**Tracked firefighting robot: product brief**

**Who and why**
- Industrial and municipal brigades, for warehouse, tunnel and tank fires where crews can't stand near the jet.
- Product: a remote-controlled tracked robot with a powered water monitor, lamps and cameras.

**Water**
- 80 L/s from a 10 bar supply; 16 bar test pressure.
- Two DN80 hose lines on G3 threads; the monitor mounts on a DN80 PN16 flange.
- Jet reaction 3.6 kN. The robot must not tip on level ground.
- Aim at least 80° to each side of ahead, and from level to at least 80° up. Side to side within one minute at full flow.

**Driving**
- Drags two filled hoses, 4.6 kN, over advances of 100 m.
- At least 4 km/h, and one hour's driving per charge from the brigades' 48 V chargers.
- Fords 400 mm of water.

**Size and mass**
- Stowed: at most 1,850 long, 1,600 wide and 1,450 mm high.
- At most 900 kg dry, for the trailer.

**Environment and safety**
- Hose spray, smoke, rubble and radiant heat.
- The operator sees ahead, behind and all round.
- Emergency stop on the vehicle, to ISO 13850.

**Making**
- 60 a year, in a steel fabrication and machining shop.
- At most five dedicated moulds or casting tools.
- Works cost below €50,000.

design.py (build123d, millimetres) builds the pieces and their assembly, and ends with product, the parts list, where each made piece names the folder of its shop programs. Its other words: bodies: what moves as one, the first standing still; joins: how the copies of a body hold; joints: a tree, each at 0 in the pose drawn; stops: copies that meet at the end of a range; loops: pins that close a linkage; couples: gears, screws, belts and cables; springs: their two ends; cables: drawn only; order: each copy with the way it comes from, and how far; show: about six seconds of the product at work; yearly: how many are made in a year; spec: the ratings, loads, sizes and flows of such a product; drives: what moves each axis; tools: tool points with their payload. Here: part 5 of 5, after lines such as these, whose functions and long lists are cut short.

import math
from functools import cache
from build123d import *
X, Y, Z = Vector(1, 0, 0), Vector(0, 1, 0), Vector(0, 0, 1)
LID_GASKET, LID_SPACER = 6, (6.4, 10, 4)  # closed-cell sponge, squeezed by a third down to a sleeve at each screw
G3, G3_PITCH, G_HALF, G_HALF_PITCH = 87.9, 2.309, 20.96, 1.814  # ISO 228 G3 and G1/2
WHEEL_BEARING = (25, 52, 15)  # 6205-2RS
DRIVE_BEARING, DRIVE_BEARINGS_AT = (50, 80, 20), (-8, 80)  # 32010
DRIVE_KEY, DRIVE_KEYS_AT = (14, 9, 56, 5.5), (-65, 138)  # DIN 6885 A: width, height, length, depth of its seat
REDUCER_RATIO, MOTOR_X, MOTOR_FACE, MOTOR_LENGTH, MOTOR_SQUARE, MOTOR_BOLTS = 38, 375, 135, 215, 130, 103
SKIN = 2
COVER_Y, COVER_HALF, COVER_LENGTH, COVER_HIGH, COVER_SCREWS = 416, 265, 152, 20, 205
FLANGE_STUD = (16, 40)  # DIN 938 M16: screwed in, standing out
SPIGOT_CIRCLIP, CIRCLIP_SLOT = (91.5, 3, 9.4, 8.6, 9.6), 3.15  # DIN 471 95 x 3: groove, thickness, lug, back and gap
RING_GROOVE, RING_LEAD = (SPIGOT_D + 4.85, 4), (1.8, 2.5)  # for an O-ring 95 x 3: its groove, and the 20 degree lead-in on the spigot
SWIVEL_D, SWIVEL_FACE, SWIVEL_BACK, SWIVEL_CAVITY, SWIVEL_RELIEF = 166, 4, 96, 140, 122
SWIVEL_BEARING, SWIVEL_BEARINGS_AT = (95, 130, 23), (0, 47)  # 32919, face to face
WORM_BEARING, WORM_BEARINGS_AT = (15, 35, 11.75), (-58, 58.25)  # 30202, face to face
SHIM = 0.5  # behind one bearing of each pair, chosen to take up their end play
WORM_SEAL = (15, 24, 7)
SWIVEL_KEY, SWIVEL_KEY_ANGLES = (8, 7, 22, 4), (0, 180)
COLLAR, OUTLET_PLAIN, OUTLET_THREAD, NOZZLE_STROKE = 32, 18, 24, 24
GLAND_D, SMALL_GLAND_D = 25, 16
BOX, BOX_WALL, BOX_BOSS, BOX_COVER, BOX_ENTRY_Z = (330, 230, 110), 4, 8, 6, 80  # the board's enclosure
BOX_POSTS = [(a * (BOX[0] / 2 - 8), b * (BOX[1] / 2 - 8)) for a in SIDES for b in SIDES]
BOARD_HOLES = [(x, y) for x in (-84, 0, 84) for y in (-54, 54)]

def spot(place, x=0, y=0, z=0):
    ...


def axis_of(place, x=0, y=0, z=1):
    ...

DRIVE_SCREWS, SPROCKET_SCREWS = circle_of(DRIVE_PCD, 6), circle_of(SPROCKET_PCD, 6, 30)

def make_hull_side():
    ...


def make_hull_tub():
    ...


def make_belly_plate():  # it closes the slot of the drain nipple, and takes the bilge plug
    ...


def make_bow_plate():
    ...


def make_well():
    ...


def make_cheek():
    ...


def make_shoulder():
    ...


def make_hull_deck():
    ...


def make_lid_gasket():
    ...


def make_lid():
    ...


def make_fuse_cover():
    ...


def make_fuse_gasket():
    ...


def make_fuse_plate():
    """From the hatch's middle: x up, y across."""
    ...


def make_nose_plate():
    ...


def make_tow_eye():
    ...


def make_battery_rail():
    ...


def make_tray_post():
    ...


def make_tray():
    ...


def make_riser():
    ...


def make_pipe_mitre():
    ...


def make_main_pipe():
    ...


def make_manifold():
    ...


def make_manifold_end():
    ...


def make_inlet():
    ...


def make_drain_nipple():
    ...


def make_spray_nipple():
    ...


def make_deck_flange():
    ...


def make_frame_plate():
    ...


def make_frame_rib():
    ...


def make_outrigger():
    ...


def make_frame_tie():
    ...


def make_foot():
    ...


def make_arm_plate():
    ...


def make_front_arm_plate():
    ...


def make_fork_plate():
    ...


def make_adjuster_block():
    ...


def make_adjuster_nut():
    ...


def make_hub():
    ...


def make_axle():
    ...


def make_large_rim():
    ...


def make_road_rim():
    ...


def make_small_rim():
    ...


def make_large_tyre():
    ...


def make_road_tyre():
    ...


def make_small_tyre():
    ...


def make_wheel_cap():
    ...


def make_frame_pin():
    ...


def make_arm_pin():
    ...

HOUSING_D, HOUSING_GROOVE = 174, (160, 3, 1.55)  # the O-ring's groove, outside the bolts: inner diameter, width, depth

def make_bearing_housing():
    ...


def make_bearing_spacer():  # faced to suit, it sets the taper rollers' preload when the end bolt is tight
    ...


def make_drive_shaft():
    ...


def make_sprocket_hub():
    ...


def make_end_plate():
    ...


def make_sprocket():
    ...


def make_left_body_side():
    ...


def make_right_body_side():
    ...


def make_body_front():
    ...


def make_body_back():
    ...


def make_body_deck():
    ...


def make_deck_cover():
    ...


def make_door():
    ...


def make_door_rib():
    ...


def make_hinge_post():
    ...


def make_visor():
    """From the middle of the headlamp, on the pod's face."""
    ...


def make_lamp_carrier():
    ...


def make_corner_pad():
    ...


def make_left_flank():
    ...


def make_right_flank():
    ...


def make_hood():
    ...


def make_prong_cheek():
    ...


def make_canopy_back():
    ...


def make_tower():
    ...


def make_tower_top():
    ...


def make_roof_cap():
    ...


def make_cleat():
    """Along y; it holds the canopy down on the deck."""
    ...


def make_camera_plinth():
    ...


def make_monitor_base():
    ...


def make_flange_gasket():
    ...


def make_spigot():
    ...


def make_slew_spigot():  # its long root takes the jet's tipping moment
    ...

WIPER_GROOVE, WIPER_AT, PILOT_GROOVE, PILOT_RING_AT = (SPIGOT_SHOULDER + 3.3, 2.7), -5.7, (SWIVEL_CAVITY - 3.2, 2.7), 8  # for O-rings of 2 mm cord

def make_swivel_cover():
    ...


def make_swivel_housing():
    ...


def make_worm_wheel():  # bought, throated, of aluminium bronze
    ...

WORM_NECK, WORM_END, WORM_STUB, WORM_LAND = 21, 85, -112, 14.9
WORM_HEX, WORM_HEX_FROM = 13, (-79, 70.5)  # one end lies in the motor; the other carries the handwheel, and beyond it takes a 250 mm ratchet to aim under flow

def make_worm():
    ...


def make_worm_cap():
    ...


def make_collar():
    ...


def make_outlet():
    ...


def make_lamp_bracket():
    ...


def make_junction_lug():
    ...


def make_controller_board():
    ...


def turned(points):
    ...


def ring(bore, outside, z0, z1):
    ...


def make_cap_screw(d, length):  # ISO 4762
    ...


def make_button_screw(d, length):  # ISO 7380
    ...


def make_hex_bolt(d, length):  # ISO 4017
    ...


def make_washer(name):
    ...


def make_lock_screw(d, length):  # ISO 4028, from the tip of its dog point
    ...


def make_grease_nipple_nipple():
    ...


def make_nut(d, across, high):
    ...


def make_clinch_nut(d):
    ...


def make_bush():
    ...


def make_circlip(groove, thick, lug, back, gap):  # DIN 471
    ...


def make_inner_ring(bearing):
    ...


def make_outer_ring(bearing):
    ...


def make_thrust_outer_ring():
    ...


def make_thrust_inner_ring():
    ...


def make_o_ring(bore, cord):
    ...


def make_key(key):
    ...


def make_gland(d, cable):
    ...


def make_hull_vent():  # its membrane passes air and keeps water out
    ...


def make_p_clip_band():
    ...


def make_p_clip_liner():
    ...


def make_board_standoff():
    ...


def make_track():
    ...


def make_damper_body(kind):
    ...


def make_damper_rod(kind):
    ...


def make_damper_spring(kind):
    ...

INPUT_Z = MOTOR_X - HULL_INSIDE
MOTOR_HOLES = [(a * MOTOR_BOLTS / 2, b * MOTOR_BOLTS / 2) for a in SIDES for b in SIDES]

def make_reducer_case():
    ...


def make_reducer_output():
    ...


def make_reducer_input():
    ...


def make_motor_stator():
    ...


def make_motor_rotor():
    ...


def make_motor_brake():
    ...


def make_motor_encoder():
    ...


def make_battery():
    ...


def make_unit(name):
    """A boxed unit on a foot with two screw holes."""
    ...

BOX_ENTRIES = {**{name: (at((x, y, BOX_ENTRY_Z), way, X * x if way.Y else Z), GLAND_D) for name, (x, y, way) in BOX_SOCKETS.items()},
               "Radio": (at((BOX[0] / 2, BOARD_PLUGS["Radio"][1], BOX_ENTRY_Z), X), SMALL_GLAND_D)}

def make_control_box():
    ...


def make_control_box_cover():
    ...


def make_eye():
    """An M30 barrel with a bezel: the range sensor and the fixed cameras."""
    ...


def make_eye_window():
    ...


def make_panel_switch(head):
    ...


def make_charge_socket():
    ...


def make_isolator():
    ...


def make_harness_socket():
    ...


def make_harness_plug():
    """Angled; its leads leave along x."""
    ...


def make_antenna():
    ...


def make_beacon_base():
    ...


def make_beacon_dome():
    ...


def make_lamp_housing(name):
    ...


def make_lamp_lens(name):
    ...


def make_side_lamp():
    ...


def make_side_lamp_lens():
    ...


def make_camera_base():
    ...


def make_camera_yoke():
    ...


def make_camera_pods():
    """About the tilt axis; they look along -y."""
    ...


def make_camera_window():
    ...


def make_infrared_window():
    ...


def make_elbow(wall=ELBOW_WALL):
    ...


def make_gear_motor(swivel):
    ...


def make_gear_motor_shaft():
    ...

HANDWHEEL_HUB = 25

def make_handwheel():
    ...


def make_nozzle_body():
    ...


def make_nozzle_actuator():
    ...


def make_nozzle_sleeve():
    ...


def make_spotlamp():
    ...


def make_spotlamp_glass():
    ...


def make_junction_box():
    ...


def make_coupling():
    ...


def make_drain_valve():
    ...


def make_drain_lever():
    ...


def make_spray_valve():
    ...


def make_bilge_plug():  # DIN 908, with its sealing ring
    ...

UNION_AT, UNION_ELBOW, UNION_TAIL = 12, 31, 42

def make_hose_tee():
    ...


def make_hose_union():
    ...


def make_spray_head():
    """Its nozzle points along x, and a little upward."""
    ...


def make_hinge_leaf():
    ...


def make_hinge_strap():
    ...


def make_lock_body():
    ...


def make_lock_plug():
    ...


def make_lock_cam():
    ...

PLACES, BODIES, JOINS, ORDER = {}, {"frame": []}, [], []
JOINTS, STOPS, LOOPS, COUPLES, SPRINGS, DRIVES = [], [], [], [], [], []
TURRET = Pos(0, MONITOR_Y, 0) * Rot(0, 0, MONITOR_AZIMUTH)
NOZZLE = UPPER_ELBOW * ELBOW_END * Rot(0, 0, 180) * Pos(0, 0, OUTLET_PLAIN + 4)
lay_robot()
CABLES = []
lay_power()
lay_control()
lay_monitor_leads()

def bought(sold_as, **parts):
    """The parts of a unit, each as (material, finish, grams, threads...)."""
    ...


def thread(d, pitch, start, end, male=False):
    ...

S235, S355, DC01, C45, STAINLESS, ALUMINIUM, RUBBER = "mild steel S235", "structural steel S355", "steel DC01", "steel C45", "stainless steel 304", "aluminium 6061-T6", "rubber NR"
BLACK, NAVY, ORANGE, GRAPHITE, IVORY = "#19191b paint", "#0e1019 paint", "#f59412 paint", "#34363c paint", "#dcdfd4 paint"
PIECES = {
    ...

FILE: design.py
    **bought("coil-over damper, 183 long, stroke 30, 12 mm eyes; spring 232 N/mm, free length 128, fitted 119",
             Rear_damper_body=(C45, BLACK, 800), Rear_damper_rod=(C45, "blackened steel", 330), Rear_damper_spring=("spring steel", GRAPHITE, 500)),
    **bought("right-angle reducer 38:1, 700 N m, hollow shaft 50, flange 130",
             Reducer_case=("cast iron", GRAPHITE, 15500, *[thread(10, 1.5, p, p - Z * 20) for p in DRIVE_SCREWS],
                           *[thread(8, 1.25, (MOTOR_FACE, y, INPUT_Z + z), (MOTOR_FACE - 18, y, INPUT_Z + z)) for y, z in MOTOR_HOLES]),
             Reducer_output=("case-hardening steel 16MnCr5", "steel", 4800), Reducer_input=("case-hardening steel 16MnCr5", "steel", 700)),
    **bought("brushless motor 48 V 3 kW 3000 rpm 9.55 N m, with 24 V spring brake 16 N m and 1024-line encoder",
             Motor_stator=(ALUMINIUM, BLACK, 10500), Motor_rotor=(C45, "steel", 5200), Motor_brake=(S235, "zinc steel", 3200), Motor_encoder=(ALUMINIUM, "black plastic", 200)),
    **bought("LiFePO4 battery pack 48 V 100 Ah with protection board, thermistor and 200 A fuse", Battery=(DC01, "#2b4a7a paint", 48000)),
    **bought("brushless motor driver 48 V, 80 A, 160 A peak, CAN, precharge and 24 V brake output", Motor_driver=(ALUMINIUM, "aluminium", 1900)),
    **bought("DC converter 48 V to 24 V 30 A, fused, with remote input", Converter_24_V=(ALUMINIUM, "aluminium", 600)),
    **bought("DC converter 48 V to 12 V 5 A, fused, with remote input", Converter_12_V=(ALUMINIUM, "aluminium", 450)),
    **bought("DC contactor 400 A, 24 V coil", Contactor=("PA6", "black plastic", 430)),
    **bought("fuse holder with 250 A 80 V slow fuse", Main_fuse=("PA6", "red plastic", 160)),
    **bought("fuse holder with 25 A 80 V fuse", Converter_fuse=("PA6", "red plastic", 55)),
    **bought("fuse holder with 40 A 80 V fuse", Charge_fuse=("PA6", "red plastic", 55)),
    **bought("ideal blocking diode module 100 V 60 A", Charge_diode=(ALUMINIUM, BLACK, 90)),
    **bought("battery isolator switch M50, 60 V 300 A, lockable, IP67", Isolator=("PA6", "red plastic", 280, thread(50, 1.5, 0, -14, True))),
    **bought("die-cast enclosure 330 x 230 x 110, IP66, supplied with its holes tapped",
             Control_box=("aluminium A380", GRAPHITE, 2300, *[thread(5, 0.8, (*p, BOX[2]), (*p, BOX[2] - 12)) for p in BOX_POSTS],
                          *[thread(3, 0.5, (*p, BOX_BOSS), (*p, BOX_BOSS - 6)) for p in BOARD_HOLES],
                          *[thread(d, 1.5, place.position, spot(place, z=-BOX_WALL)) for place, d in BOX_ENTRIES.values()])),
    **bought("cover 330 x 230 for the enclosure, with its moulded-in gasket", Control_box_cover=("aluminium A380", GRAPHITE, 750)),
    **bought("data and video radio 902 to 928 MHz, 12 V 10 W, IP67", Radio=(ALUMINIUM, "aluminium", 380)),
    **bought("four-channel video encoder 12 V 6 W, IP67", Video_encoder=(ALUMINIUM, BLACK, 300)),
    **{name: part for eye, sold_as in (("Front camera", "sealed camera M30, 12 V 2 W"), ("Rear camera", "sealed camera M30, 12 V 2 W, wide angle"), ("Range sensor", "ultrasonic range sensor M30, 12 to 24 V, 3 m"))
       for name, part in bought(sold_as, **{eye: (STAINLESS, "stainless steel", 140, thread(30, 1.5, 0, -48, True)), eye + " window": ("glass", "#101014 plastic", 2)}).items()},
    **bought("emergency stop button 22 mm, 40 mm head, twist release, 2 NC", Stop_button=("PA6", "red plastic", 56, thread(22, 1.5, 0, -14, True))),
    **bought("key switch 22 mm, 2 NO, 24 V 6 A, IP67", Key_switch=("PA6", "black plastic", 60, thread(22, 1.5, 0, -14, True))),
    **bought("charging socket M30 with cap, 60 V 40 A, IP67", Charge_socket=("PA6", "black plastic", 90, thread(30, 1.5, 0, -36, True))),
    **bought("whip antenna 915 MHz, 400 long, M16 stud", Antenna=("PA6", "black plastic", 110, thread(16, 1.5, 0, -14, True))),
    **bought("LED beacon with sounder, red, 12 to 24 V 5 W, M16 stud", Beacon_base=("PA6", "black plastic", 70, thread(16, 1.5, 0, -14, True)), Beacon_dome=("PC", "#d8261c plastic", 90)),
    **bought("LED work lamp 12 to 24 V 18 W", Headlamp=(ALUMINIUM, BLACK, 330), Headlamp_lens=("PC", "#e6e8ea plastic", 40)),
    **bought("LED light bar 12 to 24 V 72 W, amber", Light_bar=(ALUMINIUM, BLACK, 1450), Light_bar_lens=("PC", "#f2b98a plastic", 130)),
    **bought("LED side lamp 12 to 24 V 9 W", Side_lamp=(ALUMINIUM, BLACK, 220), Side_lamp_lens=("PC", "white plastic", 15)),
    **bought("LED spotlamp 12 to 24 V 15 W", Spotlamp=(ALUMINIUM, GRAPHITE, 620), Spotlamp_glass=("glass", "#b4c4cc plastic", 17)),
    **bought("vehicle pan-tilt camera with infrared lamp, stepper motors and worm gearboxes, slip ring, 12 to 24 V 40 W, IP66",
             Camera_base=(ALUMINIUM, IVORY, 2000), Camera_yoke=(ALUMINIUM, IVORY, 2400), Camera_pods=(ALUMINIUM, IVORY, 2600),
             Camera_window=("glass", "#15151c plastic", 9), Infrared_window=("glass", "#3a3438 plastic", 22)),
    **bought("butt-weld elbow 45 degrees, 101.6 x 8.1, short radius, aluminium 6061", Lower_elbow=(ALUMINIUM, "#7c7e82 paint", 450)),
    **bought("butt-weld elbow 45 degrees, 101.6 x 8.1, short radius, stainless 304", Upper_elbow=(STAINLESS, "stainless steel", 1320)),
    **bought("brushless planetary servo gear motor 62 mm, 24 V 8 A, 35 rpm, 30 N m, with its own driver on RS-485, multi-turn absolute encoder and spring brake with hand release, IP67",
             Slew_motor=(ALUMINIUM, GRAPHITE, 2600), Slew_motor_shaft=(C45, "steel", 90)),
    **bought("brushless planetary servo gear motor 62 mm, 24 V 3.5 A, 70 rpm, 7 N m, with its own driver on RS-485, multi-turn absolute encoder and spring brake with hand release, IP67",
             Elevation_motor=(ALUMINIUM, GRAPHITE, 1700), Elevation_motor_shaft=(C45, "steel", 90)),
    **bought("handwheel 62, hexagon bore 13, with M4 set screw hole", Handwheel=(ALUMINIUM, GRAPHITE, 70, thread(4, 0.7, (0, HANDWHEEL_HUB / 2, 5), (0, WORM_HEX / 2, 5)))),
    **bought("electric fog nozzle 80 L/s at 10 bar, G3, with 24 V 1 A screw actuator",
             Nozzle_body=(ALUMINIUM, BLACK, 2900, thread(G3, G3_PITCH, 0, OUTLET_THREAD)), Nozzle_actuator=(ALUMINIUM, BLACK, 650), Nozzle_sleeve=(ALUMINIUM, BLACK, 2900)),
    **bought("junction box with terminals and glands, IP67", Junction_box=(ALUMINIUM, GRAPHITE, 420)),
    **bought("P-clip 12 mm, band 12 wide, rubber-lined steel, M5", Lead_clip_band=(DC01, "zinc steel", 5.9), Lead_clip_liner=("rubber EPDM", "black rubber", 1.3)),
    **bought("fire hose coupling DN80 with check valve, G3", Hose_coupling=(ALUMINIUM, "aluminium", 1700, thread(G3, G3_PITCH, 0, 24))),
    **bought("angle ball valve G1/2, 16 bar", Drain_valve=("brass", "nickel", 120, thread(G_HALF, G_HALF_PITCH, 0, 12)), Drain_lever=(STAINLESS, "stainless steel", 70)),
    **bought("angle solenoid valve for water, G1/2 and hose tail, 24 V 12 W, 16 bar, IP68", Spray_valve=("brass", "brass", 520, thread(G_HALF, G_HALF_PITCH, 0, 12))),
    **bought("bulkhead tee M25 x 1.5, G1/2 to two hose tails", Hose_tee=("brass", "brass", 170, thread(GLAND_D, 1.5, 0, -8, True), thread(G_HALF, G_HALF_PITCH, -8, -UNION_AT - 12, True))),
    **bought("elbow hose union G1/2 with swivel nut and seal, 16 bar", Hose_union=("brass", "brass", 130, thread(G_HALF, G_HALF_PITCH, 0, 12))),
    **bought("angled full-cone mist nozzle, 120 degrees, 9 L/min at 10 bar, G1/2 with hose tail", Spray_head=(STAINLESS, GRAPHITE, 130, thread(G_HALF, G_HALF_PITCH, 0, -14, True))),
    **bought("weld-on hinge 30 x 52 with stop", Hinge_leaf=(S235, BLACK, 55), Hinge_strap=(S235, BLACK, 20)),
    **bought("quarter-turn cam lock 19 x 16", Lock_body=("zinc", "chrome", 25, thread(19, 1, 0, -16, True)), Lock_plug=("zinc", "chrome", 20, thread(5, 0.8, -18.8, -7))),
    **bought("nut M19 x 1 for cam locks", Lock_nut=(S235, "zinc steel", 6, thread(19, 1, 0, 4))),

    **bought("ramped offset cam 34 with 8 mm square, for cam locks", Lock_cam=(S235, "zinc steel", 18)),
}


def copies(name, piece):
    return [place * piece for place in PLACES[name]]


if __name__ == "__main__":
    assembly = Compound(children=[
        *copies("Hull tub", make_hull_tub()),  # Hull tub
        *copies("Hull side", make_hull_side()),  # Hull side
        *copies("Battery rail", make_battery_rail()),  # Battery rail
        *copies("Tow eye", make_tow_eye()),  # Tow eye
        *copies("Tray post", make_tray_post()),  # Tray post
        *copies("Manifold", make_manifold()),  # Manifold
        *copies("Manifold end", make_manifold_end()),  # Manifold end
        *copies("Spray nipple", make_spray_nipple()),  # Spray nipple
        *copies("Main pipe", make_main_pipe()),  # Main pipe
        *copies("Pipe mitre", make_pipe_mitre()),  # Pipe mitre
        *copies("Riser", make_riser()),  # Riser
        *copies("Inlet", make_inlet()),  # Inlet
        *copies("Drain nipple", make_drain_nipple()),  # Drain nipple
        *copies("Belly plate", make_belly_plate()),  # Belly plate
        *copies("Fuse plate", make_fuse_plate()),  # Fuse plate
        *copies("Bow plate", make_bow_plate()),  # Bow plate
        *copies("Well", make_well()),  # Well
        *copies("Deck flange", make_deck_flange()),  # Deck flange
        *copies("Cheek", make_cheek()),  # Cheek
        *copies("Shoulder", make_shoulder()),  # Shoulder
        *copies("Hull deck", make_hull_deck()),  # Hull deck
        *copies("Drain valve", make_drain_valve()),  # Drain valve
        *copies("Drain lever", make_drain_lever()),  # Drain lever
        *copies("Bilge plug", make_bilge_plug()),  # Bilge plug
        *copies("Nose plate", make_nose_plate()),  # Nose plate
        *copies("Nose stud", turned([(0, 0), (6, 0), (6, 16, 0.6), (0, 16)])),  # Nose stud
        *copies("Sealing washer M6", make_washer("Sealing washer M6")),  # Sealing washer M6
        *copies("Nut M6", make_nut(6, 10, 5.2)),  # Nut M6
        *copies("Front camera", make_eye()),  # Front camera
        *copies("Front camera window", make_eye_window()),  # Front camera window
        *copies("Hose coupling", make_coupling()),  # Hose coupling
        *copies("Range sensor", make_eye()),  # Range sensor
        *copies("Range sensor window", make_eye_window()),  # Range sensor window
        *copies("Reducer case", make_reducer_case()),  # Reducer case
        *copies("Reducer output", make_reducer_output()),  # Reducer output
        *copies("Reducer input", make_reducer_input()),  # Reducer input
        *copies("Bearing housing", make_bearing_housing()),  # Bearing housing
        *copies("Drive bearing inner ring", make_inner_ring(DRIVE_BEARING)),  # Drive bearing inner ring
        *copies("Drive bearing outer ring", make_outer_ring(DRIVE_BEARING)),  # Drive bearing outer ring
        *copies("Drive shaft", make_drive_shaft()),  # Drive shaft
        *copies("Bearing spacer", make_bearing_spacer()),  # Bearing spacer
        *copies("Shaft seal", ring(65, DRIVE_BEARING[1], 0, 8)),  # Shaft seal
        *copies("Housing O-ring", make_o_ring(HOUSING_GROOVE[0], 2)),  # Housing O-ring
        *copies("Drive key", make_key(DRIVE_KEY)),  # Drive key
        *copies("Sealing washer M10", make_washer("Sealing washer M10")),  # Sealing washer M10
        *copies("Cap screw M10x35", make_cap_screw(10, 35)),  # Cap screw M10x35
        *copies("Sprocket hub", make_sprocket_hub()),  # Sprocket hub
        *copies("Sprocket", make_sprocket()),  # Sprocket
        *copies("Cap screw M10x30", make_cap_screw(10, 30)),  # Cap screw M10x30
        *copies("End plate", make_end_plate()),  # End plate
        *copies("Hex bolt M16x35", make_hex_bolt(16, 35)),  # Hex bolt M16x35
        *copies("Frame plate", make_frame_plate()),  # Frame plate
        *copies("Frame rib", make_frame_rib()),  # Frame rib
        *copies("Outrigger", make_outrigger()),  # Outrigger
        *copies("Foot", make_foot()),  # Foot
        *copies("Frame tie", make_frame_tie()),  # Frame tie
        *copies("Adjuster block", make_adjuster_block()),  # Adjuster block
        *copies("Hub", make_hub()),  # Hub
        *copies("Damper body", make_damper_body("Damper")),  # Damper body
        *copies("Rear damper body", make_damper_body("Rear damper")),  # Rear damper body
        *copies("Damper rod", make_damper_rod("Damper")),  # Damper rod
        *copies("Rear damper rod", make_damper_rod("Rear damper")),  # Rear damper rod
        *copies("Damper spring", make_damper_spring("Damper")),  # Damper spring
        *copies("Rear damper spring", make_damper_spring("Rear damper")),  # Rear damper spring
        *copies("Frame pin", make_frame_pin()),  # Frame pin
        *copies("Pin circlip", make_circlip(11.5, 1, 3.3, 1.8, 3.3)),  # Pin circlip
        *copies("Front arm plate", make_front_arm_plate()),  # Front arm plate
        *copies("Pivot bush", make_bush()),  # Pivot bush
        *copies("Arm pin", make_arm_pin()),  # Arm pin
        *copies("Arm plate", make_arm_plate()),  # Arm plate
        *copies("Fork plate", make_fork_plate()),  # Fork plate
        *copies("Adjuster nut", make_adjuster_nut()),  # Adjuster nut
        *copies("Washer M10", make_washer("Washer M10")),  # Washer M10
        *copies("Hex bolt M10x20", make_hex_bolt(10, 20)),  # Hex bolt M10x20
        *copies("Adjuster lock nut", make_nut(16, 24, 14.8)),  # Adjuster lock nut
        *copies("Hex bolt M16x130", make_hex_bolt(16, 130)),  # Hex bolt M16x130
        *copies("Wheel bearing inner ring", make_inner_ring(WHEEL_BEARING)),  # Wheel bearing inner ring
        *copies("Wheel bearing outer ring", make_outer_ring(WHEEL_BEARING)),  # Wheel bearing outer ring
        *copies("Axle", make_axle()),  # Axle
        *copies("Small rim", make_small_rim()),  # Small rim
        *copies("Small tyre", make_small_tyre()),  # Small tyre
        *copies("Wheel cap", make_wheel_cap()),  # Wheel cap
        *copies("Cap screw M10x40", make_cap_screw(10, 40)),  # Cap screw M10x40
        *copies("Large rim", make_large_rim()),  # Large rim
        *copies("Large tyre", make_large_tyre()),  # Large tyre
        *copies("Road rim", make_road_rim()),  # Road rim
        *copies("Road tyre", make_road_tyre()),  # Road tyre
        *copies("Track", make_track()),  # Track
        *copies("Motor stator", make_motor_stator()),  # Motor stator
        *copies("Motor rotor", make_motor_rotor()),  # Motor rotor
        *copies("Motor brake", make_motor_brake()),  # Motor brake
        *copies("Motor encoder", make_motor_encoder()),  # Motor encoder
        *copies("Cap screw M8x30", make_cap_screw(8, 30)),  # Cap screw M8x30
        *copies("Tray", make_tray()),  # Tray
        *copies("Motor driver", make_unit("Motor driver")),  # Motor driver
        *copies("Cap screw M5x10", make_cap_screw(5, 10)),  # Cap screw M5x10
        *copies("Converter 24 V", make_unit("Converter 24 V")),  # Converter 24 V
        *copies("Converter 12 V", make_unit("Converter 12 V")),  # Converter 12 V
        *copies("Contactor", make_unit("Contactor")),  # Contactor
        *copies("Main fuse", make_unit("Main fuse")),  # Main fuse
        *copies("Converter fuse", make_unit("Converter fuse")),  # Converter fuse
        *copies("Charge fuse", make_unit("Charge fuse")),  # Charge fuse
        *copies("Charge diode", make_unit("Charge diode")),  # Charge diode
        *copies("Isolator", make_isolator()),  # Isolator
        *copies("Panel nut M50", make_nut(50, 60, 5)),  # Panel nut M50
        *copies("Cap screw M8x16", make_cap_screw(8, 16)),  # Cap screw M8x16
        *copies("Battery", make_battery()),  # Battery
        *copies("Spray valve", make_spray_valve()),  # Spray valve
        *copies("Lid gasket", make_lid_gasket()),  # Lid gasket
        *copies("Lid spacer", ring(*LID_SPACER[:2], 0, LID_SPACER[2])),  # Lid spacer
        *copies("Lid", make_lid()),  # Lid
        *copies("Cap screw M6x16", make_cap_screw(6, 16)),  # Cap screw M6x16
        *copies("Gland M16", make_gland(SMALL_GLAND_D, 10)),  # Gland M16
        *copies("Hull vent", make_hull_vent()),  # Hull vent
        *copies("Hose tee", make_hose_tee()),  # Hose tee
        *copies("Hose union", make_hose_union()),  # Hose union
        *copies("Radio", make_unit("Radio")),  # Radio
        *copies("Video encoder", make_unit("Video encoder")),  # Video encoder
        *copies("Fuse gasket", make_fuse_gasket()),  # Fuse gasket
        *copies("Fuse cover", make_fuse_cover()),  # Fuse cover
        *copies("Control box", make_control_box()),  # Control box
        *copies("Board standoff", make_board_standoff()),  # Board standoff
        *copies("Controller board", make_controller_board()),  # Controller board
        *copies("Cap screw M3x6", make_cap_screw(3, 6)),  # Cap screw M3x6
        *copies("Hull socket", make_harness_socket()),  # Hull socket
        *copies("Hull plug", make_harness_plug()),  # Hull plug
        *copies("Monitor socket", make_harness_socket()),  # Monitor socket
        *copies("Monitor plug", make_harness_plug()),  # Monitor plug
        *copies("Body socket", make_harness_socket()),  # Body socket
        *copies("Body plug", make_harness_plug()),  # Body plug
        *copies("Canopy socket", make_harness_socket()),  # Canopy socket
        *copies("Canopy plug", make_harness_plug()),  # Canopy plug
        *copies("Control box cover", make_control_box_cover()),  # Control box cover
        *copies("Cap screw M5x14", make_cap_screw(5, 14)),  # Cap screw M5x14
        *copies("Body deck", make_body_deck()),  # Body deck
        *copies("Clinch nut M6", make_clinch_nut(6)),  # Clinch nut M6
        *copies("Cover standoff", ring(5, 7.1, 0, COVER_HIGH + SKIN)),  # Cover standoff
        *copies("Left body side", make_left_body_side()),  # Left body side
        *copies("Right body side", make_right_body_side()),  # Right body side
        *copies("Body front", make_body_front()),  # Body front
        *copies("Body back", make_body_back()),  # Body back
        *copies("Visor", make_visor()),  # Visor
        *copies("Hinge post", make_hinge_post()),  # Hinge post
        *copies("Door", make_door()),  # Door
        *copies("Door rib", make_door_rib()),  # Door rib
        *copies("Hinge leaf", make_hinge_leaf()),  # Hinge leaf
        *copies("Hinge strap", make_hinge_strap()),  # Hinge strap
        *copies("Lock body", make_lock_body()),  # Lock body
        *copies("Lock plug", make_lock_plug()),  # Lock plug
        *copies("Lock nut", make_nut(19, 22, 4)),  # Lock nut
        *copies("Lock cam", make_lock_cam()),  # Lock cam
        *copies("Button screw M5x10", make_button_screw(5, 10)),  # Button screw M5x10
        *copies("Corner pad", make_corner_pad()),  # Corner pad
        *copies("Lamp carrier", make_lamp_carrier()),  # Lamp carrier
        *copies("Clinch nut M5", make_clinch_nut(5)),  # Clinch nut M5
        *copies("Headlamp", make_lamp_housing("Headlamp")),  # Headlamp
        *copies("Headlamp lens", make_lamp_lens("Headlamp")),  # Headlamp lens
        *copies("Stop button", make_panel_switch(40)),  # Stop button
        *copies("Panel nut M22", make_nut(22, 27, 5)),  # Panel nut M22
        *copies("Key switch", make_panel_switch(22)),  # Key switch
        *copies("Rear camera", make_eye()),  # Rear camera
        *copies("Rear camera window", make_eye_window()),  # Rear camera window
        *copies("Panel nut M30", make_nut(30, 36, 5)),  # Panel nut M30
        *copies("Charge socket", make_charge_socket()),  # Charge socket
        *copies("Panel nut M25", make_nut(25, 30, 5)),  # Panel nut M25
        *copies("Antenna", make_antenna()),  # Antenna
        *copies("Panel nut M16", make_nut(16, 22, 5)),  # Panel nut M16
        *copies("Cap screw M6x10", make_cap_screw(6, 10)),  # Cap screw M6x10
        *copies("Deck cover", make_deck_cover()),  # Deck cover
        *copies("Hood", make_hood()),  # Hood
        *copies("Left flank", make_left_flank()),  # Left flank
        *copies("Right flank", make_right_flank()),  # Right flank
        *copies("Canopy back", make_canopy_back()),  # Canopy back
        *copies("Prong cheek", make_prong_cheek()),  # Prong cheek
        *copies("Cleat", make_cleat()),  # Cleat
        *copies("Tower", make_tower()),  # Tower
        *copies("Tower top", make_tower_top()),  # Tower top
        *copies("Roof cap", make_roof_cap()),  # Roof cap
        *copies("Light bar", make_lamp_housing("Light bar")),  # Light bar
        *copies("Light bar lens", make_lamp_lens("Light bar")),  # Light bar lens
        *copies("Side lamp", make_side_lamp()),  # Side lamp
        *copies("Side lamp lens", make_side_lamp_lens()),  # Side lamp lens
        *copies("Spray head", make_spray_head()),  # Spray head
        *copies("Panel nut G half", make_nut(G_HALF, 27, 5)),  # Panel nut G half
        *copies("Beacon base", make_beacon_base()),  # Beacon base
        *copies("Beacon dome", make_beacon_dome()),  # Beacon dome
        *copies("Camera plinth", make_camera_plinth()),  # Camera plinth
        *copies("Camera base", make_camera_base()),  # Camera base
        *copies("Camera yoke", make_camera_yoke()),  # Camera yoke
        *copies("Camera pods", make_camera_pods()),  # Camera pods
        *copies("Camera window", make_camera_window()),  # Camera window
        *copies("Infrared window", make_infrared_window()),  # Infrared window
        *copies("Cap screw M6x40", make_cap_screw(6, 40)),  # Cap screw M6x40
        *copies("Button screw M6x12", make_button_screw(6, 12)),  # Button screw M6x12
        *copies("Flange stud", turned([(0, -FLANGE_STUD[0]), (16, -FLANGE_STUD[0], 1), (16, FLANGE_STUD[1], 1), (0, FLANGE_STUD[1])])),  # Flange stud
        *copies("Flange gasket", make_flange_gasket()),  # Flange gasket
        *copies("Swivel housing", make_swivel_housing()),  # Swivel housing
        *copies("Lower elbow", make_elbow()),  # Lower elbow
        *copies("Lamp bracket", make_lamp_bracket()),  # Lamp bracket
        *copies("Junction lug", make_junction_lug()),  # Junction lug
        *copies("Spigot", make_spigot()),  # Spigot
        *copies("Slew spigot", make_slew_spigot()),  # Slew spigot
        *copies("Swivel bearing inner ring", make_inner_ring(SWIVEL_BEARING)),  # Swivel bearing inner ring
        *copies("Swivel bearing outer ring", make_outer_ring(SWIVEL_BEARING)),  # Swivel bearing outer ring
        *copies("Swivel key", make_key(SWIVEL_KEY)),  # Swivel key
        *copies("Worm wheel", make_worm_wheel()),  # Worm wheel
        *copies("Spigot circlip", make_circlip(*SPIGOT_CIRCLIP)),  # Spigot circlip
        *copies("Spigot O-ring", make_o_ring(RING_GROOVE[0] - 5.5, 3)),  # Spigot O-ring
        *copies("Wiper O-ring", make_o_ring(WIPER_GROOVE[0] - 3.7, 2)),  # Wiper O-ring
        *copies("Cover O-ring", make_o_ring(PILOT_GROOVE[0] - 0.4, 2)),  # Cover O-ring
        *copies("Swivel shim", ring(SWIVEL_RELIEF - 2, SWIVEL_BEARING[1] - 0.2, 0, SHIM)),  # Swivel shim
        *copies("Grease nipple", make_grease_nipple_nipple()),  # Grease nipple
        *copies("Swivel cover", make_swivel_cover()),  # Swivel cover
        *copies("Cap screw M6x20", make_cap_screw(6, 20)),  # Cap screw M6x20
        *copies("Worm", make_worm()),  # Worm
        *copies("Worm bearing inner ring", make_thrust_inner_ring()),  # Worm bearing inner ring
        *copies("Worm bearing outer ring", make_thrust_outer_ring()),  # Worm bearing outer ring
        *copies("Worm shim", ring(25, WORM_BEARING[1] - 0.1, 0, SHIM)),  # Worm shim
        *copies("Worm seal", ring(WORM_LAND, WORM_SEAL[1], 0, WORM_SEAL[2])),  # Worm seal
        *copies("Worm cap", make_worm_cap()),  # Worm cap
        *copies("Cap screw M5x16", make_cap_screw(5, 16)),  # Cap screw M5x16
        *copies("Handwheel", make_handwheel()),  # Handwheel
        *copies("Set screw M4x6", turned([(0, 0), (4, 0), (4, -6, 0.6), (0, -6)])),  # Set screw M4x6
        *copies("Slew motor", make_gear_motor("slew")),  # Slew motor
        *copies("Slew motor shaft", make_gear_motor_shaft()),  # Slew motor shaft
        *copies("Elevation motor", make_gear_motor("elevation")),  # Elevation motor
        *copies("Elevation motor shaft", make_gear_motor_shaft()),  # Elevation motor shaft
        *copies("Junction box", make_junction_box()),  # Junction box
        *copies("Lead clip band", make_p_clip_band()),  # Lead clip band
        *copies("Lead clip liner", make_p_clip_liner()),  # Lead clip liner
        *copies("Washer M5", make_washer("Washer M5")),  # Washer M5
        *copies("Spotlamp", make_spotlamp()),  # Spotlamp
        *copies("Spotlamp glass", make_spotlamp_glass()),  # Spotlamp glass
        *copies("Monitor base", make_monitor_base()),  # Monitor base
        *copies("Base lock screw", make_lock_screw(16, 40)),  # Base lock screw
        *copies("Collar", make_collar()),  # Collar
        *copies("Upper elbow", make_elbow()),  # Upper elbow
        *copies("Outlet", make_outlet()),  # Outlet
        *copies("Collar lock screw", make_lock_screw(10, 25)),  # Collar lock screw
        *copies("Washer M16", make_washer("Washer M16")),  # Washer M16
        *copies("Flange nut", make_nut(16, 24, 14.8)),  # Flange nut
        *copies("Nozzle body", make_nozzle_body()),  # Nozzle body
        *copies("Nozzle actuator", make_nozzle_actuator()),  # Nozzle actuator
        *copies("Nozzle sleeve", make_nozzle_sleeve()),  # Nozzle sleeve
    ])

product = {
    "name": "Tracked firefighting robot",
    "yearly": 60,
    "pieces": PIECES,
    "bodies": BODIES,
    # Every screw goes in with medium thread locker, which also seals those that pass into the hull, every G thread with pipe sealant, and worm caps and gear motors on flange sealant.
    # The sprockets' end plates and the heads of their bolts lie on flange sealant too, which closes the hubs' keyways.
    "joins": JOINS,
    "joints": JOINTS,
    "stops": STOPS,
    "loops": LOOPS,
    "couples": COUPLES,
    "springs": SPRINGS,
    "drives": DRIVES,
    "tools": [{"on": "Nozzle body-1", "at": spot(NOZZLE, z=232), "payload_kg": 2}],  # the water that stands in the barrel
    # 48 V: two 100 Ah packs in parallel, each with its own 200 A fuse; isolator in the stern, 250 A fuse, two contactors in series, 35 mm2 cores to the two drivers (80 A, 160 A peak).
    #   Behind the isolator, a 25 A fuse guards the converters' 4 mm2 cores and a 40 A fuse the charging socket, whose pins a blocking diode keeps dead.
    #   Each driver feeds its motor by three 25 mm2 phases, lifts its brake at 24 V and reads its encoder; a CAN cable links both to the controller board.
    # 24 V 30 A: a converter feeds the board, and every branch leaves it through a fuse of its own. The monitor's harness and junction box feed the servo motors of slew (8 A, 10 A peak)
    #   and elevation (3.5 A, 4.5 A peak), which lift their own brakes and report their absolute angles on an RS-485 line of their own; the nozzle's actuator, from an H-bridge (1 A); and the spotlamp.
    #   Low-side switches work each contactor, each relay of the monitor's motors, spray valve, headlamps, light bar, side lamps and beacon; the board feeds and reads the range sensor, and feeds and steers the pan-tilt camera by RS-485.
    # 12 V 5 A: a second converter feeds radio and video encoder, and through it the two fixed cameras. The key switch turns both converters on.
    # Stop: each of the button's two NC contacts carries the coil of one contactor and of one of the two relays, in series on the controller board, that feed the monitor's motors;
    #   the first also carries the drivers' enable. The spring brakes then hold tracks and monitor.
    #   At every start the controller closes each contactor and relay alone; drivers or servo motors that then answer on their data line show that its partner is welded.
    "cables": CABLES,
    "order": ORDER,
    "show": [{"move": {"left track": 360, "right track": 360}, "seconds": 1.5},
             {"move": {"slew": -72, "camera pan": -45, "camera tilt": -15}, "seconds": 1.5},
             {"move": {"elevation": 150, "slew": -50, "camera pan": 20}, "seconds": 2},
             {"move": {"nozzle": NOZZLE_STROKE, "slew": -85, "camera tilt": 10}, "seconds": 1}],
    "spec": {"grams": 780000, "volts": 48, "size": [1440, None, 1275],
             "loads": [{"on": "Nozzle body-1", "newtons": 3600, "way": -Z}, {"on": "Upper elbow-1", "newtons": 3600, "way": axis_of(TURRET, -1, 0, 0)},  # the jet, upright and level
                       {"on": "Tow eye-1", "newtons": 4600, "way": Y}, {"in": "Main pipe-1", "bar": 16},
                       {"in": "Manifold-1", "bar": 16}, {"joint": "left door", "newtons": 100}],
             "flows": [{"of": "water", "bar": 10, "in": spot(PLACES["Hose coupling"][0], z=120), "out": spot(NOZZLE, 17, 17, 175)}]},
}
